**Kick-off: effusion cell for molecular beam epitaxy**

Research labs that grow semiconductor layers need a source that evaporates gallium, indium, aluminium or arsenic towards a wafer. We will build 40 a year.

**Fits**
- CF63 port, bore 63.7 mm or more, pointing 20° or more above level.
- Mouth 280 to 400 mm in front of the flange face, with nothing beyond 400 mm. Its centre lies within 0.5 mm of the port axis.
- The labs' crucibles have a 41 mm lip; new ones must interchange.
- Supply: 60 V, 12.5 A DC.
- Existing plugs have 23 mm bodies and four contacts on a 9 mm circle. Power: 3 mm keyway, M27 × 1 ring nut. Thermocouple, type C: 4.5 mm keyway, push-pull latch. Someone will pull a cable with 50 N.
- Water: 6 mm tube, 20 °C, 5 bar, 30 l/h, at most 1 bar drop.
- Room for a later shutter drive (CF16) and an aperture plate at the mouth.

**Does**
- Holds at least 75 cm³ and heats it to 1,200 °C, with a temperature signal from close to the charge.
- Keeps half a charge of molten gallium in at 20°. Survives being held level by its flange with that charge frozen (3 N).
- Stays below 60 °C outside, because other cells sit alongside.
- Works at 1e-10 mbar after a 200 °C bakeout, drained. Leakage below 1e-9 mbar l/s of helium.
- Lets a gloved user change the crucible from the mouth in five minutes, leaving the heater alone.
- Weighs at most 3.5 kg, as one person holds it in the port while starting the bolts.

**Cost**
Works cost at most 6,000 euro, with at most 2,000 euro of special tooling.

**Means**
We have a general precision shop: sheet work, milling, welding, grinding, turning, wire work, a vacuum furnace and a clean room. Outside suppliers cast, forge, mould, stamp, spin, plate, braze, and make technical ceramics, refractory metals and vacuum fittings.

---

## What the brief turns into

Three cases size the cell:

- **Hot:** 1,200 °C inside, below 60 °C outside, about 15 mm apart.
- **Pressure:** 5 bar of water against vacuum, so 6 bar across the jacket walls.
- **Level:** held by the flange with 3 N of frozen gallium near the far end.

Bakeout and the leak limit rule out elastomers. Only welds, copper gaskets and the feedthroughs' brazed ceramic may part vacuum from air or water.

## Main choices

| Question | Taken | Rejected | What settles it |
|---|---|---|---|
| Cold outside | Full-length water jacket | Copper sleeve cooled at its rear | The sleeve, 62/50 × 190 mm, weighs 1.8 kg against about 0.65 kg and takes the cell to about 4 kg. With 565 W spread along it, its mouth runs 130 K above its root |
| Heater wire | 0.8 mm | 0.6 or 1.0 mm | For 565 W, 0.6 mm needs about 69 V and 1.0 mm about 13.7 A; the supply gives neither |
| Carrying the shroud | Two water tubes and one rod | Separate struts beside the tubes | The tubes are strong enough, so struts only add pieces |
| Crucible lock | Bayonet band | Tabs bent over at each change | Repeated bending cracks tabs |
| Electrical entry | Bought CF16 feedthroughs | Our own brazed pins | Brazing fixtures would eat the tooling budget |

## Sharing out 63.7 mm

The shroud is 62 mm outside, which leaves 0.85 mm all round in the port. A 1 mm wall, 4 mm of water and another 1 mm wall leave a 50 mm bore. Two foil shields and the heater can (41.6 mm outside) fill the next layers. The heater wires stand on an 18 mm radius, and their support rings have a 31.8 mm bore. That admits a crucible 31 mm outside and 29 mm inside. At 132 mm deep it holds about 84.6 cm³.

At 20° the melt's surface runs 29/tan 20° = 80 mm along the wall. Half a charge therefore reaches about 106 of the 132 mm.

## A jacket that bleeds itself

Water enters at the rear. Air collects at the mouth, the high end in service, so a 3 × 0.5 mm dip tube draws the return from 1.5 mm under the mouth ring. In a sloping port the cell goes in with the return tube uppermost.

- Warming: 565 W / (0.00833 kg/s × 4,186) = 16 K, so water leaves at 36 °C.
- Drop: the dip tube's 175 mm of 2 mm bore at 2.65 m/s takes 0.037 × 87.5 × 3.5 kPa = 0.11 bar, and the water tubes' 285 mm of 3 mm bore 0.03 bar. With ends and bends that makes about 0.25 bar.
- Collapse of the inner tube, 52 × 1 mm: 53,000 MPa × (1/25.5)³ = 3.2 MPa, five times the load.

The inner tube's rear seam stands on a 4 mm neck, clear of the water holes.

## Carrying and aiming the shroud

The shroud, furnace, water and charge weigh about 15 N. If the two 5 × 1 mm water tubes take it alone over their 135 mm free length, bending is 7.5 N × 67.5 mm / 10.7 mm³ = 47 MPa, plus about 4 MPa along the tube. Annealed 316L yields at about 170 MPa.

Sag sizes these tubes. At 20° the mouth sinks 7 N × (135 mm)³ / (12 × 193,000 MPa × 26.7 mm⁴) = 0.28 mm; on 4 × 1 mm tubes it would sink 0.6 mm, more than the 0.5 mm allowed. In the 6 mm stubs they leave a 0.45 mm lip for the seam.

The third support is an M3 rod in two halves, pitched 0.5 and 0.35 mm and joined by a threaded coupling. One turn changes its length by 0.15 mm. Over the 36.9 mm to the tubes that tilts the shroud 0.23°, or 0.8 mm over its length. It trims one plane only; the welding fixture sets the other.

With the return tube uppermost the rod stands beside the axis, so it can't trim out a low mouth. The return tube also runs 16 K warmer than the feed and tips the mouth down by 16 × 0.000016 × 135 mm × 257/52 = 0.17 mm. The fixture therefore sets the mouth 0.25 mm off the flange's axis, towards the return tube. Hot at 20° it then sits 0.28 + 0.17 − 0.25 = 0.20 mm low, and cold in an upright port 0.25 mm towards the return tube.

## Heat where the charge is

One tantalum wire, 3.2 m long, runs 24 times along the crucible. Hot, it has about 0.74 µΩm × 3.2 m / 0.50 mm² = 4.7 Ω, so 11 A needs about 52 V. Its upper bends hang on the top ring, and the lower ones have 3.3 mm to grow. The rings are pyrolytic boron nitride (PBN), and the stack has 1.5 mm of play under the lip seat.

Spacers, can and two side shields make four reflecting layers. At 1,200 °C I estimate:

- open mouth: 267 kW/m² × 660 mm² = 176 W
- sides: 267 kW/m² × 0.019 m² / (5 gaps × 9) = 113 W at emissivity 0.2
- three posts: about 90 W with the base plate at 750 °C

Leads and base come on top of this 380 W. The posts are molybdenum, because at 750 °C the manganese in stainless steel evaporates into the chamber. Their 3 mm waists have 36 % of the section of the 5 mm ends.

The thermocouple's junction is fixed to the base plate and sits about 1.75 mm under the crucible. It reads by radiation, so changing a crucible doesn't disturb it.

## Changing a crucible

The lip drops onto a flat seat. A band with eight tabs goes over it and turns 14° on four studs. Its 5° ramps draw the tabs down and hold by friction.

## Out through the flange

Three CF16 ports take power, thermocouple and a blank for the shutter drive. The feedthrough's pins carry 10 A each, so each pole uses two. Guard tubes keep spilled gallium out of the ports. The connector shells have keys to suit the two plugs, and two set screws in each enter pockets of the feedthrough's neck to take the pull. The water stubs bend outward so that their unions clear the shells. Two vented studs in the mouth ring take an aperture plate.

## Materials and processes at 40 a year

No metal piece needs a press tool; water tubes are stock sizes and shields are cut foil.

| Pieces | Material | Process | What it asks of the shape |
|---|---|---|---|
| Flange | 316LN | Turned, milled, sealing flanks ground | Concentric lay, so no scratch crosses the seal |
| Jacket tubes, rear plate, mouth ring | 316L | Turned, plates also milled or drilled, welded | Spigots; the mouth ring slides over the inner tube, so lengths need not match |
| Water tubes, dip tube | 316L | Sawn stock | Square ends |
| Water stubs | 316L | Bent tube | Straight ends |
| Guard tubes, shells, barrels, clamps, coupling | 316L | Turned, cross holes drilled, shells' keys milled | Stock drills |
| Posts, base plate | Molybdenum | Turned, drilled | Thread reliefs on the posts |
| Can, shields, spacers, seat, retainer | Tantalum | Laser-cut, rolled or folded, welded | One thickness each |
| Filament, hoops | Tantalum | Bent wire | Even radii |
| Crucible, heater rings, furnace bushes | PBN | Deposited on graphite; rings then ground and drilled | Even wall, round corners |
| Sleeves, wire spacer | Alumina | Extruded or pressed, fired | Loose fits |
| Connector inserts | Machinable ceramic | Turned, drilled | Plain disc |

Bought: feedthroughs, blank, gaskets, 6 mm unions, thermocouple and lead wire, disc springs, vented studs, nuts and screws.

## Building it

1. Weld guard tubes and stubs into the flange.
2. Weld inner tube and water tubes to the rear plate and leak test while the seams are open to view. Add dip tube, outer tube and mouth ring, then the rod with its coupling.
3. Align the shroud to the flange, its mouth 0.25 mm off the axis towards the return tube, and weld.
4. Fit the wire spacer, feedthroughs and blank, then bend the conductors.
5. Build the furnace on its base plate and thread the filament on a mandrel. Slide it in from the mouth and fasten three post nuts.
6. Clamp the wires; fit shells and unions.
7. Insert the crucible and lock it.

## Check against the brief

| Target | Verdict |
|---|---|
| Port bore 63.7 mm | Met: 62 mm; the mouth sits at most 0.25 mm off, which leaves 0.85 − 0.25 = 0.6 mm, or 0.35 mm if welding and gasket add another 0.25 mm |
| Mouth 280–400 mm, nothing beyond 400 | Met: 326 mm, 332.5 mm over the rim studs |
| Mouth centred within 0.5 mm | To be measured on each cell: sag, warmth and the fixture's offset together put it at most 0.25 mm off, which leaves 0.25 mm for welding errors and gasket play |
| 41 mm lip, 75 cm³ | Met: 41 mm, 84.6 cm³ |
| 1,200 °C from 60 V, 12.5 A | To be tested; about 380 W estimated plus leads and base, 565 W available at 11 A |
| Signal close to the charge | Met: 1.75 mm below the crucible |
| Half a melt at 20° | Met: 106 of 132 mm |
| Gallium, indium, aluminium, arsenic | PBN suits them, but aluminium creeps up it and can crack it on freezing; its fill limit and cooling have to be worked out |
| Held level, charge frozen | Met: about 51 MPa against 170 |
| Water: 5 bar, 1 bar drop | Met: collapse margin 5, about 0.25 bar |
| Outside below 60 °C | Jacket met at 36 °C; the solid mouth ring and the rear plate round the posts to be tested, but the plate's 10 × 7 mm lugs must be expected to miss: 30 W × 5.5 mm / (0.016 W/mm K × 70 mm²) = 147 K above the water |
| 1e-10 mbar, bakeout, leakage | To be tested |
| Existing plugs, 50 N pull | Sizes agree: 23 mm bores, four pins on a 9 mm circle, 3 and 4.5 mm keys, M27 × 1. The latch's groove, the contacts' diameter and their pairing have to be checked against the labs' plugs; pull to be tested |
| Shutter and aperture | Aperture met: two studs. Shutter missed: a drive fits the spare CF16 port, but the shroud leaves its shaft no straight way to the mouth |
| Five-minute crucible change | To be tested |
| 3.5 kg | Met: 2.9 kg |
| Cost and tooling | Not shown: bought feedthroughs, stock tube and cut foil serve it, but the pieces, the welding fixture and the mandrels have to be priced against 6,000 and 2,000 euro |

Weak spots, still open:

- A jolt of about 3 g, held level, yields the water tubes. The cell is carried by its flange and shipped in a tube, but neither steadies the shroud by itself: a removable brace between flange and shroud has to be designed before release.
- The thermocouple doesn't touch the crucible, so each lab calibrates its reading.
- The unions stand up to about 6 mm outside the flange's rim. The buyer must say whether the cells alongside leave that room; if not, the stubs need another bend.

## Hot lugs and no way for a shutter

The model below has neither of these two changes yet. Both hold up its release, because a welded jacket can't be altered.

- **Posts:** they may pass only 30 W × 24/147 = 5 W each, so their waists need less section or a poorer conductor. Their strength under the frozen charge and the hotter base plate have to be worked out.
- **Shutter:** a question to the buyer: may it have a chamber port of its own, or shall we lead a shaft tube through the jacket, at the price of water gap and more seams?

design.py (build123d, millimetres) builds the pieces and their assembly, and ends with product, the parts list, where each made piece names the folder of its shop programs. Its other words: bodies: what moves as one, the first standing still; joins: how the copies of a body hold; flexible: thin and springy; order: each copy with the way it comes from, and how far; show: about six seconds of the product at work; stands: false if it is held, hung or bolted down; mounted: what a wall, door or bench holds; part_of: the larger machine; in_place: wound, tied or threaded where it sits; yearly: how many are made in a year; spec: the ratings, loads, sizes and flows of such a product; turn: leaves its place by turning. Part 1 of 2:

FILE: design.py
"""Water-cooled effusion cell on a CF63 flange.

Cell coordinates: z runs along the axis from the flange's face to the mouth, y is up, x points away from the viewer.
"""
from math import asin, atan2, cos, degrees, hypot, radians, sin, sqrt, tan

from build123d import *


# Flange: CF63 in front, three CF16 seats in its back
FLANGE_D, FLANGE_T, FLANGE_CHAMFER = 114, 17.5, 0.5
BOLT_HOLE, BOLT_CIRCLE, BOLTS, BOLT_START = 8.4, 92.2, 8, 7
CF63_WALL, CF63_TIP = 82.5, 77.2
CF16_WALL, CF16_TIP, CF16_D, CF16_T, CF16_HOLE, CF16_CIRCLE, CF16_BOLTS = 21.4, 18.3, 33.8, 7.5, 4.4, 27, 6
KNIFE_TIP, KNIFE_FLANK, SEAL_FLOOR = 0.65, 20, 1.2
TROUGH_D, TROUGH_DEPTH = 68, 1.6
RIM_GROOVE_AT, RIM_GROOVE_W, RIM_GROOVE_DEPTH = 7.5, 1, 0.4
LEAK_W, LEAK_DEPTH, LEAK_ANGLE = 1.5, 0.8, BOLT_START + 180 / BOLTS
PORT_R, PORT_BORE = 19.7, 16
POWER_PORT, SENSOR_PORT, SPARE_PORT = PORTS = 180, 60, 300
PORT_SCREW, PORT_SCREW_L, PORT_THREAD_DEPTH, PORT_DRILL_DEPTH = 4, 14, 8.5, 11
GASKET_D, GASKET_BORE, GASKET_T = 21.2, 16.2, 2.1
TAP_DRILL = {2: 1.6, 2.5: 2.05, 3: 2.5, 4: 3.3}

# Protection tubes
COLLAR_D, COLLAR_TOP = 17.6, 12
COLLAR_BORE, COLLAR_RECESS = 15, 2.2  # the mouth's recess takes the wire spacer
BEAD_D, BEAD_H, COLLAR_SEAT_D, COLLAR_SINK = 19.4, 1.5, 19.5, 0.5
BEAD_R = (BEAD_D - COLLAR_D) / 2
COLLAR_Z = -SEAL_FLOOR - COLLAR_SINK
COLLAR_L = COLLAR_TOP - COLLAR_Z

# Shroud
MOUTH_Z, SHROUD_L, SHROUD_D, SHROUD_BORE = 326, 190, 62, 50
JACKET_WALL = 1  # the water presses the inner tube from outside
INNER_D, JACKET_D = SHROUD_BORE + 2 * JACKET_WALL, SHROUD_D - 2 * JACKET_WALL
JACKET_R = (INNER_D + JACKET_D) / 4
OUTER_FIT, INNER_FIT, NOSE_D, SPIGOT_PLAY, FIT_RUNOUT = 60.6, 50.4, 51.6, 0.1, 0.5  # the tubes' ends are turned to fit
REAR_Z, REAR_T, EDGE_R = MOUTH_Z - SHROUD_L, 5, 1.5
BOSS_H, WELD_NECK_H, WELD_NECK_BORE, PILOT_H = 2, 4, 48.4, 1  # the neck lifts the inner seam clear of the water holes
WINDOW_D, LUG_W, WINDOW_FILLET = 47, 10, 3.5
MOUTH_T, MOUTH_CHAMFER = 2, 0.6
MOUTH_SPIGOT = 6
JACKET_Z, JACKET_L = REAR_Z + REAR_T, SHROUD_L - REAR_T - MOUTH_T
INNER_Z = JACKET_Z + BOSS_H + WELD_NECK_H
INNER_L, NOSE_L = MOUTH_Z - MOUTH_CHAMFER - INNER_Z, MOUTH_T + MOUTH_SPIGOT
STUD, STUD_L, STUD_SUNK, STUD_VENT, STUD_ANGLES = 2.5, 10, 3.5, 0.8, (27, 207)
STUD_THREAD_DEPTH, STUD_DRILL_DEPTH = 4.5, 6

# Water lines and support rod, on one circle; together they carry the shroud
LINE_R = 27.5
FEED_ANGLE, RETURN_ANGLE = LINE_ANGLES = 250, 110
FEED_SPLAY, RETURN_SPLAY = 258, 152
LINE_D, LINE_HOLE = 5, 5.1  # on 4 mm tubes the mouth would sag 0.6
LINE_WALL, LINE_SOCKET, REAR_SOCKET, PASSAGE_D = 1, 5, 2.5, 2.5
PASSAGE_R = (LINE_R + JACKET_R) / 2
LINE_Z = 1 - LINE_SOCKET
LINE_L = REAR_Z + REAR_SOCKET - LINE_Z
DIP_D, DIP_WALL, DIP_HOLE, DIP_GAP = 3, 0.5, 3.1, 1.5  # the return begins just under the mouth ring, and sweeps out air
DIP_L = JACKET_L - MOUTH_SPIGOT - DIP_GAP
STUB_D, STUB_WALL, STUB_HOLE, STUB_LEG, STUB_TAIL, STUB_BEND, STUB_R = 6, 1.5, 6.1, 52, 34, 30, 18
UNION_L, UNION_AF, UNION_NUT, UNION_NOSE, UNION_HEX, UNION_NECK, UNION_SOCKET = 41, 14, 12.7, 3, 6.5, 11, 15
ROD_D, ROD_L, ROD_THREAD, ROD_HOLE, ROD_SOCKET = 3, 67, 16, 3.1, 2.5
ROD_Z = (-SEAL_FLOOR - ROD_SOCKET, REAR_Z + ROD_SOCKET)
COUPLING_D, COUPLING_L, COUPLING_THREAD, COUPLING_VENT = 5.5, 30, 12.5, 2.5
ROD_PITCH, FINE_PITCH = 0.5, 0.35
COUPLING_Z = (sum(ROD_Z) - COUPLING_L) / 2
NUTS, THIN_NUT = {2.5: (5, 2), 3: (5.5, 2.4)}, 1.5  # ISO 4032: across flats, height; ISO 4035: height

# Crucible
LIP_D, LIP_Z, CRUCIBLE_BORE, LIP_R = 41, MOUTH_Z - 2, 29, 2.5
CRUCIBLE_L, CRUCIBLE_WALL, CRUCIBLE_TAPER, BOTTOM_R = 133, 1, 0.4, 4
SEAT_Z = LIP_Z - CRUCIBLE_WALL

# Furnace
CAN_FOIL, SHIELD_FOIL, CAN_BORE, WELD_PLAY = 0.2, 0.15, 41.2, 0.2
CAN_D = CAN_BORE + 2 * CAN_FOIL
SEAT_T, SEAT_BORE = 0.5, 34.4
STACK_D, STACK_PLAY, SPACER_D, END_SPACER, SHORT_SPACER = 41, 1.5, 40.8, 6, 3  # the play lets the stack grow under the seat
RINGS, RING_PITCH, RING_T, RING_BORE, RING_HOLE = 5, 31, 1, 31.8, 1.2
RUNS, RUN_R, FILAMENT_D, HAIRPIN_SUNK = 24, 18, 0.8, 0.8
BASE_SHIELDS, BASE_T, BASE_RIM, BUSH_PLAY, SHIELD_PLAY = 3, 5, 0.8, 0.1, 0.4
VENT_D, VENT_R, VENT_ANGLES = 5, 14, (90, 210, 330)  # pump-out holes, staggered from shield to shield
CAN_SCREW, CAN_SCREW_L, CAN_SCREW_AT, CAN_HOLE = 2, 4, 2.2, 2.2  # one screw into each pump-out hole
HOOP_WIRE, HOOPS, HOOP_INSET, SHIELD_SHORT = 1, 3, 3, 3  # wire hoops keep the side shields apart
POST_D, POST_WAIST, POST_HEAD, POST_FOOT, POST_TOMMY = 5, 3, 3, 7, 2
POST_THREAD, POST_END, POST_RELIEF_D, POST_RELIEF = 3, 11, 2.3, 1.5
SPRING_D, SPRING_BORE, SPRING_T, SPRING_H = 8, 3.2, 0.4, 0.5  # disc spring, 0.6 high when free
POST_R, POST_START, POSTS, POST_HOLE = 18, 10, 3, 3.2
LONG_SPACER = RING_PITCH - RING_T
CAN_TOP = SEAT_Z - SEAT_T
TOP_RING_Z = CAN_TOP - STACK_PLAY - END_SPACER - RING_T
RING_ZS = [TOP_RING_Z - i * RING_PITCH for i in range(RINGS)]
BASE_SHIELD_ZS = [RING_ZS[-1] - END_SPACER - CAN_FOIL - i * (SHORT_SPACER + CAN_FOIL) for i in range(BASE_SHIELDS)]
BASE_TOP = BASE_SHIELD_ZS[-1] - SHORT_SPACER
BASE_Z = BASE_TOP - BASE_T
CAN_Z = BASE_Z + BASE_RIM
SHIELD_Z = BASE_TOP + 1
CAN_L, SHIELD_L = CAN_TOP - CAN_Z, SEAT_Z - SHIELD_SHORT - SHIELD_Z
HOOP_BORES = [CAN_D + i * (2 * HOOP_WIRE + WELD_PLAY + 2 * SHIELD_FOIL) for i in (0, 1)]
SHIELD_BORES = [d + 2 * HOOP_WIRE + WELD_PLAY for d in HOOP_BORES]
POST_Z = JACKET_Z + BOSS_H
POST_L = BASE_Z - POST_Z
RUN_START = POWER_PORT + 180 / RUNS
HAIRPIN_R = RUN_R * sin(radians(180 / RUNS))

# Crucible retainer: a band with tabs, which locks on four studs of the can like a bayonet
TABS, TAB_W, TAB_TIP_R, TAB_BEND_R = 8, 4.2, 16.8, 0.4
BAND_BORE, BAND_H, BAND_T, BAND_ROLL_R = CAN_D + 0.2, 8, 0.4, 15.5  # it stays flat under each tab and is rolled between them
CATCH_D, CATCH_H, CATCH_AT, CATCH_ANGLES = 2, 1, 4, range(19, 360, 90)  # the slots lie between the tabs
SLOT_TURN, SLOT_ENTRY, SLOT_OVERRUN, SLOT_RAMP, SLOT_PLAY = 5, 2.4, 3.5, 5, 0.5
BAND_Z = SEAT_Z - BAND_H
HOOP_PITCH = (BAND_Z - SHIELD_Z - 2 * HOOP_INSET) / (HOOPS - 1)
HOOP_ZS = [SHIELD_Z + HOOP_INSET + i * HOOP_PITCH for i in range(HOOPS)]

# Ceramic tubes: outside, bore, length. PBN within the furnace, alumina behind it
HEATER_BUSH, SENSOR_BUSH = (3, 1.6, 25), (2, 0.7, 15)
BUSH, SHORT_BUSH = (3, 1.6, 36), (3, 1.6, 25)
LONG_SLEEVE, MIDDLE_SLEEVE, SHORT_SLEEVE = (2, 0.7, 66), (2, 0.7, 36), (2, 0.7, 21)
TWIN_BORE, TWIN_PITCH = (5.5, 0.7, 5), 3.2

# Feedthroughs and connectors, measured outward from the flange's back
NECK_D, NECK_END, INSULATOR_AT, INSULATOR_T, NECK_POCKET_D, NECK_POCKET = 19, 30, 5, 8, 3.1, 1
PIN_D, PIN_CIRCLE, PINS, PIN_START, SENSOR_TURN, PIN_SETBACK, SPARE_PIN_TOP = 1.5, 9, 4, 45, 30, 3, -12
SHELL_AT, SHELL_SOCKET_D, SHELL_THROAT, SHELL_BORE, SHELL_BORE_DEPTH = 18, 19.1, 17, 23, 11
SHELL_FOOT_D, SHELL_FOOT_L, SHELL_GROOVE_D, SHELL_GROOVE_W, SHELL_CHAMFER = 26, 15, 24.5, 1, 0.7
POWER_SHELL_D, POWER_SHELL_L, SENSOR_SHELL_D, SENSOR_SHELL_L = 28.5, 53.5, 27, 45
PLUG_THREAD, PLUG_PITCH, PLUG_THREAD_L, PLUG_RELIEF_D, PLUG_RELIEF = 27, 1, 6.5, 25.5, 2
# Each key leads its pins. The sensor's is wider and its pins are turned against it, so neither socket takes the other's plug
POWER_KEY, SENSOR_KEY, KEY_ROOT_R = 3, 4.5, 1.3
LATCH_D, LATCH_AT, LATCH_W = 24.6, 2, 2  # groove for the claws of the push-pull thermocouple plug
SHELL_SCREW, SHELL_SCREW_L, FOOT_SCREW_AT, FOOT_SCREW_ANGLES = 3, 4, 6, (-45, 45)
INSERT_SCREW, INSERT_SCREW_L, INSERT_SCREW_ANGLE = 2, 4, 90
INSERT_SEAT, INSERT_D, INSERT_T, INSERT_HOLE = 19, 18.9, 8, 2

# Power wiring
DISC_D, DISC_T, DISC_WIRE_HOLE, DISC_HOLE, DISC_OUTER_R, DISC_INNER_R = 15.8, 2, 1.8, 1, 6.2, 2.2
DISC_Z = COLLAR_TOP - COLLAR_RECESS
PIN_BEND_R = 2.5
BARREL_D, BARREL_L, BARREL_Z, BARREL_WIRE_BORE, BARREL_WIRE_DEPTH, BARREL_LEAD_BORE = 6.5, 22.5, 26.5, 3.1, 14, 2.1
BARREL_SCREW, BARREL_SCREW_L, BARREL_SCREW_ZS = 2, 4, (4, 11.25, 18.5)
UPPER_BARREL, LOWER_BARREL = (-20.3, 0.6, 40), (-13, -8, -60)  # x, y, and the way its screws point
POWER_PINS = {  # the pin's angle, the barrel, the side of its bore, and z of the two bends
    "A": (135, UPPER_BARREL, 1, 17, 24), "B": (225, UPPER_BARREL, -1, 15, 23),
    "C": (315, LOWER_BARREL, -1, 13, 19), "D": (45, LOWER_BARREL, 1, 15.5, 24)}
STRAND_D, LAY, LAY_STEPS, LEAD_BEND_R, LEAD_TIP = 0.8, 6, 5, 1.8, 7
UPPER_LOOP = [(-19, -2.6, 73), (-17.5, -1.2, 80), (-17, 7.6, 83.3), (-17, 11.3, 88), (-17, 9.5, 91.7), (-17, 2.6, 87), (-17.5, 2.3, 128)]
LOWER_LOOP = [(-14, -6.9, 82), (-14, -14.8, 90), (-14, -14.2, 94.6), (-14, -8.8, 91.3), (-15, -7, 128)]
SPLICE_D, SPLICE_L, SPLICE_TAIL_BORE, SPLICE_LEAD_BORE = 2.6, 8, 0.9, 1.7
SPLICE_Z = RING_ZS[-1] - HEATER_BUSH[2] - SPLICE_L

# Thermocouple wiring
SENSOR_WIRE_D, SENSOR_BEND_R, SLEEVE_GAP, KNEE_GAP = 0.5, 3, 0.8, 0.4
CLAMP_D, CLAMP_L, CLAMP_BORE, CLAMP_SCREW, CLAMP_SCREW_L = 6, 4.5, 2.1, 2, 2
CLAMP_GROOVE, CLAMP_GROOVE_AT = 0.6, 1.15  # the wire lies in this groove, and the screw presses the pin on it
CLAMP_PIN_AT = CLAMP_GROOVE_AT + CLAMP_GROOVE / 2 - SENSOR_WIRE_D - PIN_D / 2
PLUS_PIN, MINUS_PIN = 225 + SENSOR_TURN, 315 + SENSOR_TURN
PLUS_KNEE, MINUS_KNEE = (-3, 16), (8, -14.4)  # where the long straight of each leg lies
# The junction bears on two bushes that stand in the base plate, and the legs are bent out under the twin bore tube, which bears on
# the plate's back. So it is fast to the furnace, about 2 under the crucible, and reads by radiation whether cold or hot
SENSOR_SEAT, SENSOR_HOLE, BEND_SUNK = 1.5, 1.4, 0.5
SENSOR_BUSH_Z, TWIN_Z = BASE_TOP - SENSOR_SEAT, BASE_Z - TWIN_BORE[2]
JUNCTION_Z, INWARD_Z = SENSOR_BUSH_Z + SENSOR_BUSH[2] - BEND_SUNK, TWIN_Z - BEND_SUNK
BUSH_Z = -FLANGE_T - INSULATOR_AT
MINUS_CLAMP_Z = BUSH_Z + BUSH[2] + 0.5
PLUS_CLAMP_Z = MINUS_CLAMP_Z + SHORT_BUSH[2]
FOIL, STRAP_W, STRAP_WRAP, STRAP_Z, TAG_Z, TAG_L, TAG_ANGLE = 0.3, 4, 240, 93, 113, 6.2, 26

UP = (Align.CENTER, Align.CENTER, Align.MIN)
DOWN = (Align.CENTER, Align.CENTER, Align.MAX)


def spot(r, angle, z=0):
    return Vector(r * cos(radians(angle)), r * sin(radians(angle)), z)


def pin_at(port, angle, z=0):
    return spot(PORT_R, port, z) + spot(PIN_CIRCLE / 2, angle)


def radial(angle, r, z):
    """A place on a cylinder, its z pointing outward."""
    return Plane(origin=spot(r, angle, z), x_dir=(0, 0, 1), z_dir=spot(1, angle)).location


TAILS = [spot(RUN_R, RUN_START - 360 / RUNS), spot(RUN_R, RUN_START)]
SENSOR_PLACES = [Vector(0, side * TWIN_PITCH / 2) for side in (1, -1)]
POST_PLACES = [spot(POST_R, POST_START + i * 360 / POSTS) for i in range(POSTS)]
VENT_PLACES = [spot(VENT_R, a) for a in VENT_ANGLES]


def make_tube(outside, bore, length):
    with BuildPart() as tube:
        with BuildSketch():
            Circle(outside / 2)
            Circle(bore / 2, mode=Mode.SUBTRACT)
        extrude(amount=length)
    return tube.part


def make_wire(path, d, bore=0):
    with BuildPart() as wire:
        with BuildSketch(Plane(origin=path @ 0, z_dir=path % 0)):
            Circle(d / 2)
            if bore:
                Circle(bore / 2, mode=Mode.SUBTRACT)
        sweep(path=path)
    return wire.part


def bent(corners, radius):
    with BuildLine() as path:
        FilletPolyline(*corners, radius=radius)
    return path.wire()


def flank_depth(d, tip):
    return KNIFE_TIP + (d - tip) / 2 * tan(radians(KNIFE_FLANK))


def make_seal(wall=CF16_WALL, tip=CF16_TIP, trough=False):
    """The room that a CF knife edge and its recess take out of a face at z = 0, toward +z."""
    floor = [(tip / 2, TROUGH_DEPTH), (TROUGH_D / 2, TROUGH_DEPTH), (TROUGH_D / 2, SEAL_FLOOR)] if trough else [(tip / 2, SEAL_FLOOR)]
    with BuildPart() as seal:
        with BuildSketch(Plane.XZ):
            Polygon((0, 0), (wall / 2, 0), (wall / 2, flank_depth(wall, tip)), (tip / 2, KNIFE_TIP), *floor, (0, SEAL_FLOOR), align=None)
        revolve(axis=Axis.Z)
    return seal.part


# ---------------------------------------------------------------- flange and shroud
def make_flange():
    seal, main_seal = make_seal(), make_seal(CF63_WALL, CF63_TIP, trough=True)
    with BuildPart() as flange:
        Cylinder(FLANGE_D / 2, FLANGE_T, align=DOWN)
        chamfer(flange.edges().filter_by(GeomType.CIRCLE), FLANGE_CHAMFER)
        add(main_seal, rotation=(180, 0, 0), mode=Mode.SUBTRACT)
        with BuildSketch(Plane.XZ):  # the line round the rim
            with Locations((FLANGE_D / 2, -RIM_GROOVE_AT)):
                Rectangle(RIM_GROOVE_DEPTH, RIM_GROOVE_W, align=(Align.MAX, Align.MAX))
        revolve(axis=Axis.Z, mode=Mode.SUBTRACT)
        with PolarLocations(BOLT_CIRCLE / 2, BOLTS, BOLT_START):
            Hole(BOLT_HOLE / 2)
        with BuildSketch():  # leak test grooves
            Rectangle(FLANGE_D + 2, LEAK_W, rotation=LEAK_ANGLE)
            Circle(CF63_WALL / 2 - 1, mode=Mode.SUBTRACT)
        extrude(amount=-LEAK_DEPTH, mode=Mode.SUBTRACT)
        with Locations([spot(PORT_R, a, -SEAL_FLOOR) for a in PORTS]):
            CounterBoreHole(PORT_BORE / 2, COLLAR_SEAT_D / 2, COLLAR_SINK)
        with Locations([spot(LINE_R, a) for a in LINE_ANGLES]):
            Hole(STUB_HOLE / 2)
        with Locations((LINE_R, 0, -SEAL_FLOOR)):
            Hole(ROD_HOLE / 2, ROD_SOCKET)
        with Locations([spot(PORT_R, a, -FLANGE_T) for a in PORTS]):  # CF16 seats
            add(seal, mode=Mode.SUBTRACT)
            with PolarLocations(CF16_CIRCLE / 2, CF16_BOLTS):
                Cylinder(PORT_SCREW / 2, PORT_THREAD_DEPTH, align=UP, mode=Mode.SUBTRACT)
                Cylinder(TAP_DRILL[PORT_SCREW] / 2, PORT_DRILL_DEPTH, align=UP, mode=Mode.SUBTRACT)
    return flange.part


def make_protection_tube():
    with BuildPart() as tube:
        Cylinder(BEAD_D / 2, BEAD_H, align=UP)  # weld lip
        fillet(tube.edges().sort_by(Axis.Z)[-1], BEAD_R)
        Cylinder(COLLAR_D / 2, COLLAR_L, align=UP)
        with Locations((0, 0, COLLAR_L)):
            CounterBoreHole(COLLAR_BORE / 2, PORT_BORE / 2, COLLAR_RECESS)
    return tube.part


def window():
    """The rear plate's opening, which passes the furnace's wiring and leaves a lug for each post"""
    with BuildSketch() as opening:
        Circle(WINDOW_D / 2)
        with PolarLocations(POST_R, POSTS, POST_START):
            Circle(LUG_W / 2, mode=Mode.SUBTRACT)
            Rectangle(WINDOW_D, LUG_W, align=(Align.MIN, Align.CENTER), mode=Mode.SUBTRACT)
        fillet([v for v in opening.vertices() if abs(hypot(v.X, v.Y) - WINDOW_D / 2) < 0.01], WINDOW_FILLET)
    return opening.sketch


REAR_STEPS = [(OUTER_FIT - SPIGOT_PLAY, REAR_T + BOSS_H), (INNER_D, INNER_Z - REAR_Z), (INNER_FIT - SPIGOT_PLAY, INNER_Z - REAR_Z + PILOT_H)]


def make_rear_plate():
    opening, floor = window(), REAR_T + BOSS_H
    with BuildPart() as plate:
        Cylinder(SHROUD_D / 2, REAR_T, align=UP)
        fillet(plate.edges().sort_by(Axis.Z)[0], EDGE_R / 5)  # small, to leave a land for the water tubes' seams
        for d, height in REAR_STEPS:  # spigot for the outer tube; weld neck and pilot for the inner tube
            Cylinder(d / 2, height, align=UP)
        with Locations((0, 0, floor)):
            Cylinder(WELD_NECK_BORE / 2, WELD_NECK_H + PILOT_H, align=UP, mode=Mode.SUBTRACT)
        extrude(opening, floor, mode=Mode.SUBTRACT)
        with Locations(POST_PLACES):
            Hole(POST_HOLE / 2)
        with Locations([spot(LINE_R, a) for a in LINE_ANGLES]):
            Cylinder(LINE_HOLE / 2, REAR_SOCKET, align=UP, mode=Mode.SUBTRACT)
        with Locations([spot(PASSAGE_R, a) for a in LINE_ANGLES]):
            Hole(PASSAGE_D / 2)
        with Locations(spot(JACKET_R, RETURN_ANGLE, REAR_T)):
            Cylinder(DIP_HOLE / 2, BOSS_H, align=UP, mode=Mode.SUBTRACT)
        with Locations((LINE_R, 0)):
            Cylinder(ROD_HOLE / 2, ROD_SOCKET, align=UP, mode=Mode.SUBTRACT)
    return plate.part


def make_mouth_ring():
    """It butts on the outer tube and slides over the inner one, so the tubes' lengths need not match."""
    with BuildPart() as ring:
        Cylinder(SHROUD_D / 2, MOUTH_T, align=DOWN)
        fillet(ring.edges().sort_by(Axis.Z)[-1], EDGE_R)
        with Locations((0, 0, -MOUTH_T)):  # spigot
            Cylinder((OUTER_FIT - SPIGOT_PLAY) / 2, MOUTH_SPIGOT, align=DOWN)
        Hole((NOSE_D + SPIGOT_PLAY) / 2)
        chamfer(ring.edges().group_by(Axis.Z)[-1].sort_by(SortBy.RADIUS)[0], MOUTH_CHAMFER)
        with Locations([spot(JACKET_R, a) for a in STUD_ANGLES]):
            Hole(STUD / 2, STUD_THREAD_DEPTH)
            Hole(TAP_DRILL[STUD] / 2, STUD_DRILL_DEPTH)
    return ring.part


def make_outer_tube():
    with BuildPart() as tube:
        Cylinder(SHROUD_D / 2, JACKET_L, align=UP)
        Hole(JACKET_D / 2)
        for z, spigot in [(0, BOSS_H), (JACKET_L, MOUTH_SPIGOT)]:
            with Locations((0, 0, z)):
                Hole(OUTER_FIT / 2, spigot + FIT_RUNOUT)
    return tube.part


def make_inner_tube():
    with BuildPart() as tube:
        Cylinder(INNER_D / 2, INNER_L - NOSE_L, align=UP)
        Cylinder(NOSE_D / 2, INNER_L, align=UP)
        Hole(SHROUD_BORE / 2)
        Hole(INNER_FIT / 2, PILOT_H + FIT_RUNOUT)
    return tube.part


def make_feed_tube():
    return make_tube(LINE_D, LINE_D - 2 * LINE_WALL, LINE_L)


def make_dip_tube():
    return make_tube(DIP_D, DIP_D - 2 * DIP_WALL, DIP_L)


STUB_WAY = Vector(sin(radians(STUB_BEND)), 0, -cos(radians(STUB_BEND)))
STUB_CORNERS = [Vector(0, 0, 0), Vector(0, 0, -STUB_LEG), Vector(0, 0, -STUB_LEG) + STUB_WAY * STUB_TAIL]


def make_water_stub():
    tube = make_wire(bent(STUB_CORNERS, STUB_R), STUB_D, STUB_D - 2 * STUB_WALL)
    with BuildPart() as stub:
        add(tube)
        Hole(LINE_HOLE / 2, LINE_SOCKET)
    return stub.part


def make_support_rod():
    with BuildPart() as rod:
        Cylinder(ROD_D / 2, ROD_L, align=UP)
    return rod.part


def make_coupling():
    with BuildPart() as coupling:
        Cylinder(COUPLING_D / 2, COUPLING_L, align=UP)
        chamfer(coupling.edges().filter_by(GeomType.CIRCLE), 0.2)
        for z, pitch in [(0, ROD_PITCH), (COUPLING_L, FINE_PITCH)]:
            with Locations((0, 0, z)):
                Hole((ROD_D - pitch) / 2, COUPLING_L / 2)
                Hole(ROD_D / 2, COUPLING_THREAD)
        with Locations(radial(0, 0, COUPLING_L / 2)):  # vent and tommy hole
            Hole(COUPLING_VENT / 2)
    return coupling.part


# ---------------------------------------------------------------- furnace
def make_crucible():
    top, bottom = CRUCIBLE_BORE / 2, CRUCIBLE_BORE / 2 - CRUCIBLE_TAPER
    wall, depth = CRUCIBLE_WALL, CRUCIBLE_L - CRUCIBLE_WALL
    with BuildPart() as crucible:
        with BuildSketch(Plane.XZ) as section:
            Polygon((0, -CRUCIBLE_L), (bottom + wall, -CRUCIBLE_L), (top + wall, -wall), (LIP_D / 2, -wall),
                    (LIP_D / 2, 0), (top, 0), (bottom, -depth), (0, -depth), align=None)
            for corner, radius in [((top, 0), LIP_R), ((top + wall, -wall), LIP_R - wall),
                                   ((bottom, -depth), BOTTOM_R), ((bottom + wall, -CRUCIBLE_L), BOTTOM_R + wall)]:
                fillet(section.vertices().sort_by_distance(corner)[0], radius)
        revolve(axis=Axis.Z)
    return crucible.part


def bayonet_slot():
    """Corners of a slot, across from the locked stud and up from the band's edge. Its ramp draws the tabs onto the lip and locks itself."""
    near, far, top = SLOT_TURN - SLOT_ENTRY / 2, SLOT_TURN + SLOT_ENTRY / 2, CATCH_AT + CATCH_D / 2 + SLOT_PLAY
    ramp = [(u, CATCH_AT - CATCH_D / 2 - u * tan(radians(SLOT_RAMP))) for u in (-SLOT_OVERRUN, near)]
    return [(far, 0), (far, top), (-SLOT_OVERRUN, top), *ramp, (near, 0)]


def make_retainer():
    """The tabs are folded once, when it is made: a short turn frees it from the can's studs"""
    r, top = BAND_BORE / 2, BAND_H + CRUCIBLE_WALL
    with BuildSketch() as bore:
        RegularPolygon(r, TABS, major_radius=False, rotation=180 / TABS)
        fillet(bore.vertices(), BAND_ROLL_R)
    with BuildPart() as retainer:
        with BuildSketch():
            offset(bore.sketch, BAND_T)
            add(bore.sketch, mode=Mode.SUBTRACT)
        extrude(amount=BAND_H)
        for angle in CATCH_ANGLES:
            with BuildSketch(Plane.YZ.rotated((0, 0, angle))):
                Polygon(*bayonet_slot(), align=None)
            extrude(amount=BAND_BORE, mode=Mode.SUBTRACT)
        with BuildSketch(Plane.XZ) as fold:
            Polygon((r, BAND_H), (r + BAND_T, BAND_H), (r + BAND_T, top + BAND_T), (TAB_TIP_R, top + BAND_T),
                    (TAB_TIP_R, top), (r, top), align=None)
            fillet(fold.vertices().sort_by_distance((r + BAND_T, top + BAND_T))[0], TAB_BEND_R + BAND_T)
            fillet(fold.vertices().sort_by_distance((r, top))[0], TAB_BEND_R)
        tab = extrude(amount=TAB_W / 2, both=True, mode=Mode.PRIVATE)
        with PolarLocations(0, TABS):
            add(tab)
    return retainer.part


def make_can_stud():
    with BuildPart() as stud:
        Cylinder(CATCH_D / 2, CATCH_H, align=UP)
    return stud.part


def make_heater_can():
    """It comes off the base plate with its shields, and lays the filament open."""
    with BuildPart() as can:
        Cylinder(CAN_D / 2, CAN_L, align=UP)
        Hole(CAN_BORE / 2)
        with Locations([radial(a, CAN_D / 2, CAN_SCREW_AT) for a in VENT_ANGLES]):
            Hole(CAN_HOLE / 2, 1)
    return can.part


def make_side_shield(bore):
    return make_tube(bore + 2 * SHIELD_FOIL, bore, SHIELD_L)


def make_hoop(bore):
    with BuildPart() as hoop:
        Torus((bore + HOOP_WIRE) / 2, HOOP_WIRE / 2)
    return hoop.part


def make_spacer(length):
    return make_tube(SPACER_D, SPACER_D - 2 * CAN_FOIL, length)


def make_lip_seat():
    """A washer on the can's rim, which also shuts in the stack of rings and spacers"""
    return make_tube(CAN_D, SEAT_BORE, SEAT_T)


def make_base_shield():
    with BuildPart() as shield:
        Cylinder(STACK_D / 2, CAN_FOIL, align=UP)
        for places, d in [(TAILS, HEATER_BUSH[0] + SHIELD_PLAY), (SENSOR_PLACES, SENSOR_BUSH[0] + SHIELD_PLAY), (VENT_PLACES, VENT_D)]:
            with Locations(places):
                Hole(d / 2)
    return shield.part


def make_heater_ring():
    with BuildPart() as ring:
        Cylinder(STACK_D / 2, RING_T, align=UP)
        Hole(RING_BORE / 2)
        with PolarLocations(RUN_R, RUNS, RUN_START):
            Hole(RING_HOLE / 2)
    return ring.part


def make_base_plate():
    with BuildPart() as plate:
        Cylinder(CAN_D / 2, BASE_RIM, align=UP)
        Cylinder((CAN_BORE - WELD_PLAY) / 2, BASE_T, align=UP)
        for places, d in [(TAILS, HEATER_BUSH[0] + BUSH_PLAY), (POST_PLACES, POST_THREAD), (VENT_PLACES, VENT_D)]:
            with Locations(places):
                Hole(d / 2)
        with Locations([p + (0, 0, BASE_T) for p in SENSOR_PLACES]):
            CounterBoreHole(SENSOR_HOLE / 2, (SENSOR_BUSH[0] + BUSH_PLAY) / 2, SENSOR_SEAT)
        with Locations([radial(a, VENT_R, BASE_RIM + CAN_SCREW_AT) for a in VENT_ANGLES]):
            Cylinder(CAN_SCREW / 2, CAN_D / 2, align=UP, mode=Mode.SUBTRACT)
    return plate.part


def make_post():
    with BuildPart() as post:
        Cylinder(POST_WAIST / 2, POST_L, align=UP)  # the waist holds back the furnace's heat
        for shoulder, collar, length in [(Pos(0, 0, POST_L), POST_HEAD, BASE_T), (Rot(180, 0, 0), POST_FOOT, POST_END)]:
            with Locations(shoulder):
                Cylinder(POST_D / 2, collar, align=DOWN)
                Cylinder(POST_RELIEF_D / 2, POST_RELIEF, align=UP)
                with Locations((0, 0, POST_RELIEF)):
                    Cylinder(POST_THREAD / 2, length - POST_RELIEF, align=UP)
        with Locations(radial(0, 0, POST_FOOT / 2)):
            Hole(POST_TOMMY / 2)
    return post.part


TAIL_Z, HAIRPIN_ZS = SPLICE_Z + SPLICE_L / 2, (TOP_RING_Z + RING_T - HAIRPIN_SUNK, RING_ZS[-1])


def make_filament():
    """One wire that runs up and down through the rings; its upper bends hang on the top ring"""
    with BuildLine() as path:
        start = spot(RUN_R, RUN_START, TAIL_Z)
        for i in range(RUNS):
            angle, z = RUN_START + i * 360 / RUNS, HAIRPIN_ZS[i % 2] if i < RUNS - 1 else TAIL_Z
            run = Line(start, spot(RUN_R, angle, z))
            if i < RUNS - 1:
                start = spot(RUN_R, angle + 360 / RUNS, z)
                TangentArc(run @ 1, start, tangent=run % 1)
    return make_wire(path.wire(), FILAMENT_D)


def make_splice():
    with BuildPart() as splice:
        Cylinder(SPLICE_D / 2, SPLICE_L, align=UP)
        Hole(SPLICE_TAIL_BORE / 2)
        Hole(SPLICE_LEAD_BORE / 2, SPLICE_L / 2)
    return splice.part


# ---------------------------------------------------------------- wiring
def make_heater_bush():
    return make_tube(*HEATER_BUSH)


def make_sensor_bush():
    return make_tube(*SENSOR_BUSH)


def make_bush():
    return make_tube(*BUSH)


def make_short_bush():
    return make_tube(*SHORT_BUSH)


def make_long_sleeve():
    return make_tube(*LONG_SLEEVE)


def make_middle_sleeve():
    return make_tube(*MIDDLE_SLEEVE)


def make_short_sleeve():
    return make_tube(*SHORT_SLEEVE)


def make_twin_bore_tube():
    outside, bore, length = TWIN_BORE
    with BuildPart() as tube:
        Cylinder(outside / 2, length, align=UP)
        with Locations(SENSOR_PLACES):
            Hole(bore / 2)
    return tube.part


def make_wire_spacer():
    with BuildPart() as disc:
        Cylinder(DISC_D / 2, DISC_T, align=UP)
        with PolarLocations(PIN_CIRCLE / 2, PINS, PIN_START):
            Hole(DISC_WIRE_HOLE / 2)
        with PolarLocations(DISC_OUTER_R, 2 * PINS, PIN_START / 2):
            Hole(DISC_HOLE / 2)
        with PolarLocations(DISC_INNER_R, 2):
            Hole(DISC_HOLE / 2)
    return disc.part


def sunk(bore, d):
    """How far a screw pushes two wires, side by side, off the axis of their bore."""
    return sqrt((bore - d) ** 2 - d ** 2) / 2


PIN_SUNK, LEAD_SUNK = sunk(BARREL_WIRE_BORE, PIN_D), sunk(BARREL_LEAD_BORE, STRAND_D)
BARREL_TIPS = [PIN_D / 2 - PIN_SUNK] * 2 + [STRAND_D / 2 - LEAD_SUNK]


def make_barrel():
    with BuildPart() as barrel:
        Cylinder(BARREL_D / 2, BARREL_L, align=UP)
        chamfer(barrel.edges().filter_by(GeomType.CIRCLE), 0.3)
        Hole(BARREL_LEAD_BORE / 2)
        Hole(BARREL_WIRE_BORE / 2, BARREL_WIRE_DEPTH)
        with Locations([radial(0, 0, z) for z in BARREL_SCREW_ZS]):
            Cylinder(BARREL_SCREW / 2, BARREL_D, align=UP, mode=Mode.SUBTRACT)
    return barrel.part


def make_lead(barrel, loop, tail):
    """Two twisted strands with a loop that takes up growth; both ends lie straight."""
    x, y, screws = barrel
    mouth = Vector(x, y, BARREL_Z + BARREL_L) - spot(LEAD_SUNK, screws)
    path = bent([mouth - (0, 0, LEAD_TIP), mouth + (0, 0, 3), *loop,
                 tail + (0, 0, POST_Z), tail + (0, 0, TAIL_Z)], LEAD_BEND_R)
    twisted = path.length - 2 * LEAD_TIP
    steps, side, corners = round(LAY_STEPS * twisted / LAY), spot(1, screws + 90), []
    for i in range(steps + 1):
        along = (LEAD_TIP + twisted * i / steps) / path.length
        heading = path % along
        side = (side - heading * side.dot(heading)).normalized()
        reach = STRAND_D / 2 / (cos(radians(180 / LAY_STEPS)) if 0 < i < steps else 1)
        corners.append((path @ along, side.rotate(Axis((0, 0, 0), heading), i * 360 / LAY_STEPS) * reach))
    corners = [(path @ 0, corners[0][1]), *corners, (path @ 1, corners[-1][1])]
    return Part([make_wire(bent([p + off * s for p, off in corners], STRAND_D), STRAND_D - 0.02).solid() for s in (1, -1)])


def sensor_leg(pin, clamp_z, knee, middle):
    """The corners of a thermocouple leg, from its clamp to the bead."""
    start = pin_at(SENSOR_PORT, pin, clamp_z) - (0, (PIN_D + SENSOR_WIRE_D) / 2, 0)
    turn_in = INWARD_Z - sqrt((SHORT_SLEEVE[2] + 2 * SLEEVE_GAP) ** 2 - (Vector(knee) - middle).length ** 2)
    return [start, start + (0, 0, CLAMP_L + 1.5), Vector(*knee, turn_in - LONG_SLEEVE[2] - SLEEVE_GAP - KNEE_GAP), Vector(*knee, turn_in),
            middle + (0, 0, INWARD_Z), middle + (0, 0, JUNCTION_Z)]


PLUS_LEG = sensor_leg(PLUS_PIN, PLUS_CLAMP_Z, PLUS_KNEE, SENSOR_PLACES[0])
MINUS_LEG = sensor_leg(MINUS_PIN, MINUS_CLAMP_Z, MINUS_KNEE, SENSOR_PLACES[1])


def make_thermocouple():
    with BuildLine() as path:
        FilletPolyline(*PLUS_LEG, radius=SENSOR_BEND_R)
        TangentArc(PLUS_LEG[-1], MINUS_LEG[-1], tangent=(0, 0, 1))
        FilletPolyline(*MINUS_LEG[::-1], radius=SENSOR_BEND_R)
    return make_wire(path.wire(), SENSOR_WIRE_D)


def make_sensor_clamp():
    with BuildPart() as clamp:
        Cylinder(CLAMP_D / 2, CLAMP_L, align=UP)
        chamfer(clamp.edges().filter_by(GeomType.CIRCLE), 0.3)
        Hole(CLAMP_BORE / 2)
        with Locations((-CLAMP_GROOVE_AT, 0)):
            Hole(CLAMP_GROOVE / 2)
        with Locations(radial(0, 0, CLAMP_L / 2)):
            Cylinder(CLAMP_SCREW / 2, CLAMP_D, align=UP, mode=Mode.SUBTRACT)
    return clamp.part


STRAP_SPAN = Vector(PLUS_KNEE) - spot(LINE_R, RETURN_ANGLE)
STRAP_DROP = (LINE_D - LONG_SLEEVE[0]) / 2
STRAP_L = sqrt(STRAP_SPAN.length ** 2 - STRAP_DROP ** 2)
STRAP_ANGLE = degrees(atan2(STRAP_SPAN.Y, STRAP_SPAN.X) + asin(STRAP_DROP / STRAP_SPAN.length))


def make_strip(length, far_d=0):
    """A strip hooked round a water tube, and at its far end round a sleeve"""
    with BuildPart() as strip:
        with BuildSketch(Plane.XZ):
            Rectangle(length, FOIL, align=Align.MIN)
            for x, d, way in [(0, LINE_D, -1), (length, far_d, 1)][:2 if far_d else 1]:
                with BuildLine():
                    arcs = [CenterArc((x, FOIL + d / 2), r, -90, way * STRAP_WRAP) for r in (d / 2, d / 2 + FOIL)]
                    for end in (0, 1):
                        Line(arcs[0] @ end, arcs[1] @ end)
                make_face()
        extrude(amount=STRAP_W / 2, both=True)
    return strip.part


def make_strap():
    return make_strip(STRAP_L, LONG_SLEEVE[0])


def make_tag():
    return make_strip(TAG_L)


# ---------------------------------------------------------------- connectors
def shell_screws(length):
    """Thread, angle and height of a shell's set screws: two in the pockets of the feedthrough's neck, one on the insert."""
    return [*[(SHELL_SCREW, a, FOOT_SCREW_AT) for a in FOOT_SCREW_ANGLES],
            (INSERT_SCREW, INSERT_SCREW_ANGLE, length - SHELL_BORE_DEPTH - INSERT_T / 2)]


def plug_room(key):
    """A socket's bore round its key"""
    with BuildSketch() as room:
        Circle(SHELL_BORE / 2)
        with Locations((SHELL_THROAT / 2, 0)):
            Rectangle(SHELL_BORE, key, align=(Align.MIN, Align.CENTER), mode=Mode.SUBTRACT)
        fillet(room.vertices().group_by(Axis.X)[-1], KEY_ROOT_R)
    return room.sketch


def make_shell(d, length, key, grooves):
    """grooves: the inner and outer diameter, height and width of each."""
    room = plug_room(key)
    with BuildPart() as shell:
        Cylinder(d / 2, length, align=UP)
        with BuildSketch(Plane.XZ):
            for inner, outer, z, width in grooves:
                with Locations((inner / 2, z)):
                    Rectangle((outer - inner) / 2, width, align=Align.MIN)
        revolve(axis=Axis.Z, mode=Mode.SUBTRACT)
        chamfer(shell.edges().sort_by(Axis.Z)[-1], SHELL_CHAMFER)
        Hole(SHELL_THROAT / 2)
        Hole(SHELL_SOCKET_D / 2, NECK_END - SHELL_AT)
        with Locations((0, 0, length)):
            Hole(INSERT_SEAT / 2, SHELL_BORE_DEPTH + INSERT_T)
        extrude(Pos(0, 0, length) * room, -SHELL_BORE_DEPTH, mode=Mode.SUBTRACT)
        for screw, a, z in shell_screws(length):
            with Locations(radial(a, 0, z)):
                Cylinder(screw / 2, d, align=UP, mode=Mode.SUBTRACT)
    return shell.part


def make_power_shell():
    """Foot, groove, and the plug's thread M27 x 1 with its relief."""
    d, thread_z = POWER_SHELL_D, POWER_SHELL_L - PLUG_THREAD_L
    return make_shell(d, POWER_SHELL_L, POWER_KEY, [
        (SHELL_FOOT_D, d, 0, SHELL_FOOT_L), (SHELL_GROOVE_D, d, SHELL_FOOT_L, SHELL_GROOVE_W),
        (PLUG_RELIEF_D, d, thread_z - PLUG_RELIEF, PLUG_RELIEF), (PLUG_THREAD, d, thread_z, PLUG_THREAD_L)])


def make_sensor_shell():
    return make_shell(SENSOR_SHELL_D, SENSOR_SHELL_L, SENSOR_KEY, [(0, LATCH_D, SENSOR_SHELL_L - LATCH_AT - LATCH_W, LATCH_W)])


def make_pin_disc(d, thickness, hole):
    with BuildPart() as disc:
        Cylinder(d / 2, thickness, align=UP)
        with PolarLocations(PIN_CIRCLE / 2, PINS, PIN_START):
            Hole(hole / 2)
    return disc.part


def make_insert():
    return make_pin_disc(INSERT_D, INSERT_T, INSERT_HOLE)


# ---------------------------------------------------------------- bought parts
def make_cf16_flange(neck):
    """A CF16 blank, or a feedthrough's flange with its neck"""
    seal = make_seal()
    with BuildPart() as flange:
        Cylinder(CF16_D / 2, CF16_T, align=UP)
        if neck:
            Cylinder(NECK_D / 2, NECK_END, align=UP)
            Hole(PORT_BORE / 2)
            with Locations([radial(a, NECK_D / 2, SHELL_AT + FOOT_SCREW_AT) for a in FOOT_SCREW_ANGLES]):
                Hole(NECK_POCKET_D / 2, NECK_POCKET)  # on the air side of the seal; they take the plug's torque and pull
        add(seal, mode=Mode.SUBTRACT)
        with PolarLocations(CF16_CIRCLE / 2, CF16_BOLTS):
            Hole(CF16_HOLE / 2)
    return flange.part


def make_gasket():
    seal = make_seal()
    with BuildPart() as gasket:  # as bitten by both knife edges
        add(seal)
        mirror(about=Plane.XY)
        Cylinder(GASKET_D / 2, GASKET_T, mode=Mode.INTERSECT)
        Hole(GASKET_BORE / 2)
    return gasket.part


def pin_end(shell_l):
    return -FLANGE_T - SHELL_AT - shell_l + PIN_SETBACK


def make_sensor_pin(top):
    """From inside the shell's mouth up to z = top."""
    with BuildPart() as pin:
        with Locations((0, 0, top)):
            Cylinder(PIN_D / 2, top - pin_end(SENSOR_SHELL_L), align=DOWN)
    return pin.part


def make_power_pin(name):
    """One solid conductor from the plug into its barrel; its bends keep the wire spacer in."""
    pin, (x, y, screws), side, first, second = POWER_PINS[name]
    start, end = pin_at(POWER_PORT, pin), Vector(x, y) + spot(side * PIN_D / 2, screws + 90) - spot(PIN_SUNK, screws)
    corners = [(start, pin_end(POWER_SHELL_L)), (start, first), (end, second), (end, BARREL_Z + BARREL_WIRE_DEPTH - 0.5)]
    return make_wire(bent([p + (0, 0, z) for p, z in corners], PIN_BEND_R), PIN_D)


def make_union():
    """A compression union for 6 mm tube: two nuts and the body's hexagon."""
    with BuildPart() as union:
        Cylinder(UNION_NECK / 2, UNION_L, align=UP)
        for z, height, turn in [(UNION_NOSE, UNION_NUT - UNION_NOSE, 0), ((UNION_L - UNION_HEX) / 2, UNION_HEX, 20),
                                (UNION_L - UNION_NUT, UNION_NUT - UNION_NOSE, 10)]:
            add(Pos(0, 0, z) * Rot(0, 0, turn) * make_hexagon(UNION_AF, height))
        with Locations((0, 0, 0.5), (0, 0, UNION_L - UNION_NOSE)):
            Cylinder(UNION_AF / 2 - 0.2, UNION_NOSE - 0.5, align=UP)
        Hole(STUB_D / 2 - 0.6)
        with Locations((0, 0, 0), (0, 0, UNION_L)):
            Hole(STUB_D / 2, UNION_SOCKET)
    return union.part


def make_hexagon(flats, height):
    with BuildPart(mode=Mode.PRIVATE) as hexagon:
        Cylinder(flats * 0.58, height, align=UP)
        chamfer(hexagon.edges().filter_by(GeomType.CIRCLE), flats * 0.07)
        with BuildSketch():
            RegularPolygon(flats / 2, 6, major_radius=False)
        extrude(amount=height, mode=Mode.INTERSECT)
    return hexagon.part


def make_nut(d, height=0):
    with BuildPart() as nut:
        add(make_hexagon(NUTS[d][0], height or NUTS[d][1]))
        Hole(d / 2)
    return nut.part


def make_disc_spring():
    """As pressed by its nut, with about 130 N: it takes up what the rear plate grows more than the post."""
    with BuildPart() as spring:
        with BuildSketch(Plane.XZ):
            Polygon((SPRING_D / 2, 0), (SPRING_D / 2, SPRING_T), (SPRING_BORE / 2, SPRING_H), (SPRING_BORE / 2, SPRING_H - SPRING_T), align=None)
        revolve(axis=Axis.Z)
    return spring.part


def make_screw(d, length, key, head_d=0, head_h=0):
    with BuildPart() as screw:
        Cylinder(d / 2, length, align=DOWN)
        chamfer(screw.edges().sort_by(Axis.Z)[0], d * 0.12)
        if head_d:
            Cylinder(head_d / 2, head_h, align=UP)
            fillet(screw.edges().sort_by(Axis.Z)[-1], d * 0.1)
        with BuildSketch(Plane.XY.offset(head_h)):
            RegularPolygon(key / 2, 6, major_radius=False)
        extrude(amount=-d * 0.4, mode=Mode.SUBTRACT)
    return screw.part


def make_pan_screw(d, length):
    with BuildPart() as screw:  # ISO 7045 M2
        Cylinder(2, 1.6, align=UP)
        fillet(screw.edges().sort_by(Axis.Z)[-1], 0.9)
        Cylinder(d / 2, length, align=DOWN)
        chamfer(screw.edges().sort_by(Axis.Z)[0], 0.24)
        with Locations((0, 0, 1.6)):
            for turn in (0, 90):
                Box(2, 0.5, 0.9, rotation=(0, 0, turn), align=DOWN, mode=Mode.SUBTRACT)
    return screw.part


# ---------------------------------------------------------------- places
TILT = degrees(atan2((FLANGE_D - SHROUD_D) / 2, MOUTH_Z - 1))
CELL = Pos(0, 0, FLANGE_D / 2 * cos(radians(TILT))) * Rot(0, TILT, 0) * Plane.YZ.location


def at(z, place=(0, 0, 0), turn=0):
    return CELL * Pos(Vector(place) + (0, 0, z)) * Rot(0, 0, turn)


def behind(port, z=0, turn=0):
    """A place on a port's axis, z outward from the flange's back."""
    return at(-FLANGE_T - z, spot(PORT_R, port), port + turn) * Rot(180, 0, 0)


def on_leg(leg, i, length):
    """A sleeve on the leg's straight after corner i; it is loose on the wire, and trapped between the bends."""
    way = (leg[i + 1] - leg[i]).normalized()
    return CELL * Plane(origin=leg[i + 1] - way * (length + (KNEE_GAP if i == 1 else SLEEVE_GAP)), z_dir=way).location


def hooked(line, z, angle, side):
    normal = spot(1, angle + side * 90)
    return CELL * Plane(origin=spot(LINE_R, line, z) - normal * (LINE_D / 2 + FOIL), x_dir=spot(1, angle), z_dir=normal).location

STUBS = [at(LINE_Z + LINE_SOCKET, spot(LINE_R, a), splay) for a, splay in zip(LINE_ANGLES, (FEED_SPLAY, RETURN_SPLAY))]
UNIONS = [stub * Plane(origin=STUB_CORNERS[-1] - STUB_WAY * UNION_SOCKET, x_dir=(0, 1, 0), z_dir=STUB_WAY).location for stub in STUBS]
BARRELS = [at(BARREL_Z, (x, y, 0), screws) for x, y, screws in (UPPER_BARREL, LOWER_BARREL)]
CLAMPS = [at(z, pin_at(SENSOR_PORT, a) + (0, CLAMP_PIN_AT, 0), 90) for a, z in ((PLUS_PIN, PLUS_CLAMP_Z), (MINUS_PIN, MINUS_CLAMP_Z))]
SHELLS = [(behind(POWER_PORT, SHELL_AT), POWER_SHELL_L), (behind(SENSOR_PORT, SHELL_AT), SENSOR_SHELL_L)]
SENSOR_PATTERN = SENSOR_TURN - SENSOR_PORT
INSERTS = [place * Pos(0, 0, length - SHELL_BORE_DEPTH - INSERT_T) for place, length in SHELLS]
FOOT_SCREWS = [place * radial(a, NECK_D / 2 - NECK_POCKET + SHELL_SCREW_L, FOOT_SCREW_AT) for place, _ in SHELLS for a in FOOT_SCREW_ANGLES]

if __name__ == "__main__":
    collar, stub, union, rod, nut = make_protection_tube(), make_water_stub(), make_union(), make_support_rod(), make_nut(ROD_D)
    stud, stud_nut, post, ring = make_tube(STUD, STUD_VENT, STUD_L), make_nut(STUD), make_post(), make_heater_ring()
    long_spacer, end_spacer, short_spacer = make_spacer(LONG_SPACER), make_spacer(END_SPACER), make_spacer(SHORT_SPACER)
    base_shield, splice, can_stud = make_base_shield(), make_splice(), make_can_stud()
    heater_bush, sensor_bush, disc_spring = make_heater_bush(), make_sensor_bush(), make_disc_spring()
    inner_hoop, outer_hoop, line = make_hoop(HOOP_BORES[0]), make_hoop(HOOP_BORES[1]), make_feed_tube()
    bush, long_sleeve, short_sleeve, barrel, clamp = make_bush(), make_long_sleeve(), make_short_sleeve(), make_barrel(), make_sensor_clamp()
    gasket, neck, insulator, insert = make_gasket(), make_cf16_flange(True), make_pin_disc(PORT_BORE, INSULATOR_T, PIN_D), make_insert()
    spare_pin, insert_screw = make_sensor_pin(SPARE_PIN_TOP), make_screw(INSERT_SCREW, INSERT_SCREW_L, 0.9)
    port_screw = make_screw(PORT_SCREW, PORT_SCREW_L, 3, 7, 4)
    pan_screw, can_screw = make_pan_screw(BARREL_SCREW, BARREL_SCREW_L), make_pan_screw(CAN_SCREW, CAN_SCREW_L)
    shell_screw, set_screw = make_screw(SHELL_SCREW, SHELL_SCREW_L, 1.5), make_screw(CLAMP_SCREW, CLAMP_SCREW_L, 0.9)
    assembly = Compound(children=[
        CELL * make_flange(),  # Flange-1
        *[at(COLLAR_Z, spot(PORT_R, a)) * collar for a in PORTS],  # Protection tube
        *[place * stub for place in STUBS],  # Water stub
        *[place * union for place in UNIONS],  # Union
        at(LINE_Z, spot(LINE_R, FEED_ANGLE)) * line,  # Feed tube-1
        at(LINE_Z, spot(LINE_R, RETURN_ANGLE)) * line,  # Return tube-1
        at(JACKET_Z, spot(JACKET_R, RETURN_ANGLE)) * make_dip_tube(),  # Dip tube-1
        at(ROD_Z[0], (LINE_R, 0, 0)) * rod,  # Support rod-1
        at(ROD_Z[1], (LINE_R, 0, 0)) * Rot(180, 0, 0) * rod,  # Fine rod-1
        at(COUPLING_Z, (LINE_R, 0, 0), -15) * make_coupling(),  # Coupling-1
        at(COUPLING_Z - NUTS[ROD_D][1], (LINE_R, 0, 0), 30) * nut,  # Lock nut-1
        at(COUPLING_Z + COUPLING_L, (LINE_R, 0, 0), 30) * make_nut(ROD_D, THIN_NUT),  # Fine nut-1
        at(REAR_Z) * make_rear_plate(),  # Rear plate-1
        at(INNER_Z) * make_inner_tube(),  # Inner tube-1
        at(JACKET_Z) * make_outer_tube(),  # Outer tube-1
        at(MOUTH_Z) * make_mouth_ring(),  # Mouth ring-1
        *[at(MOUTH_Z - STUD_SUNK, spot(JACKET_R, a)) * stud for a in STUD_ANGLES],  # Rim stud
        *[at(MOUTH_Z, spot(JACKET_R, a), a + 30) * stud_nut for a in STUD_ANGLES],  # Rim nut
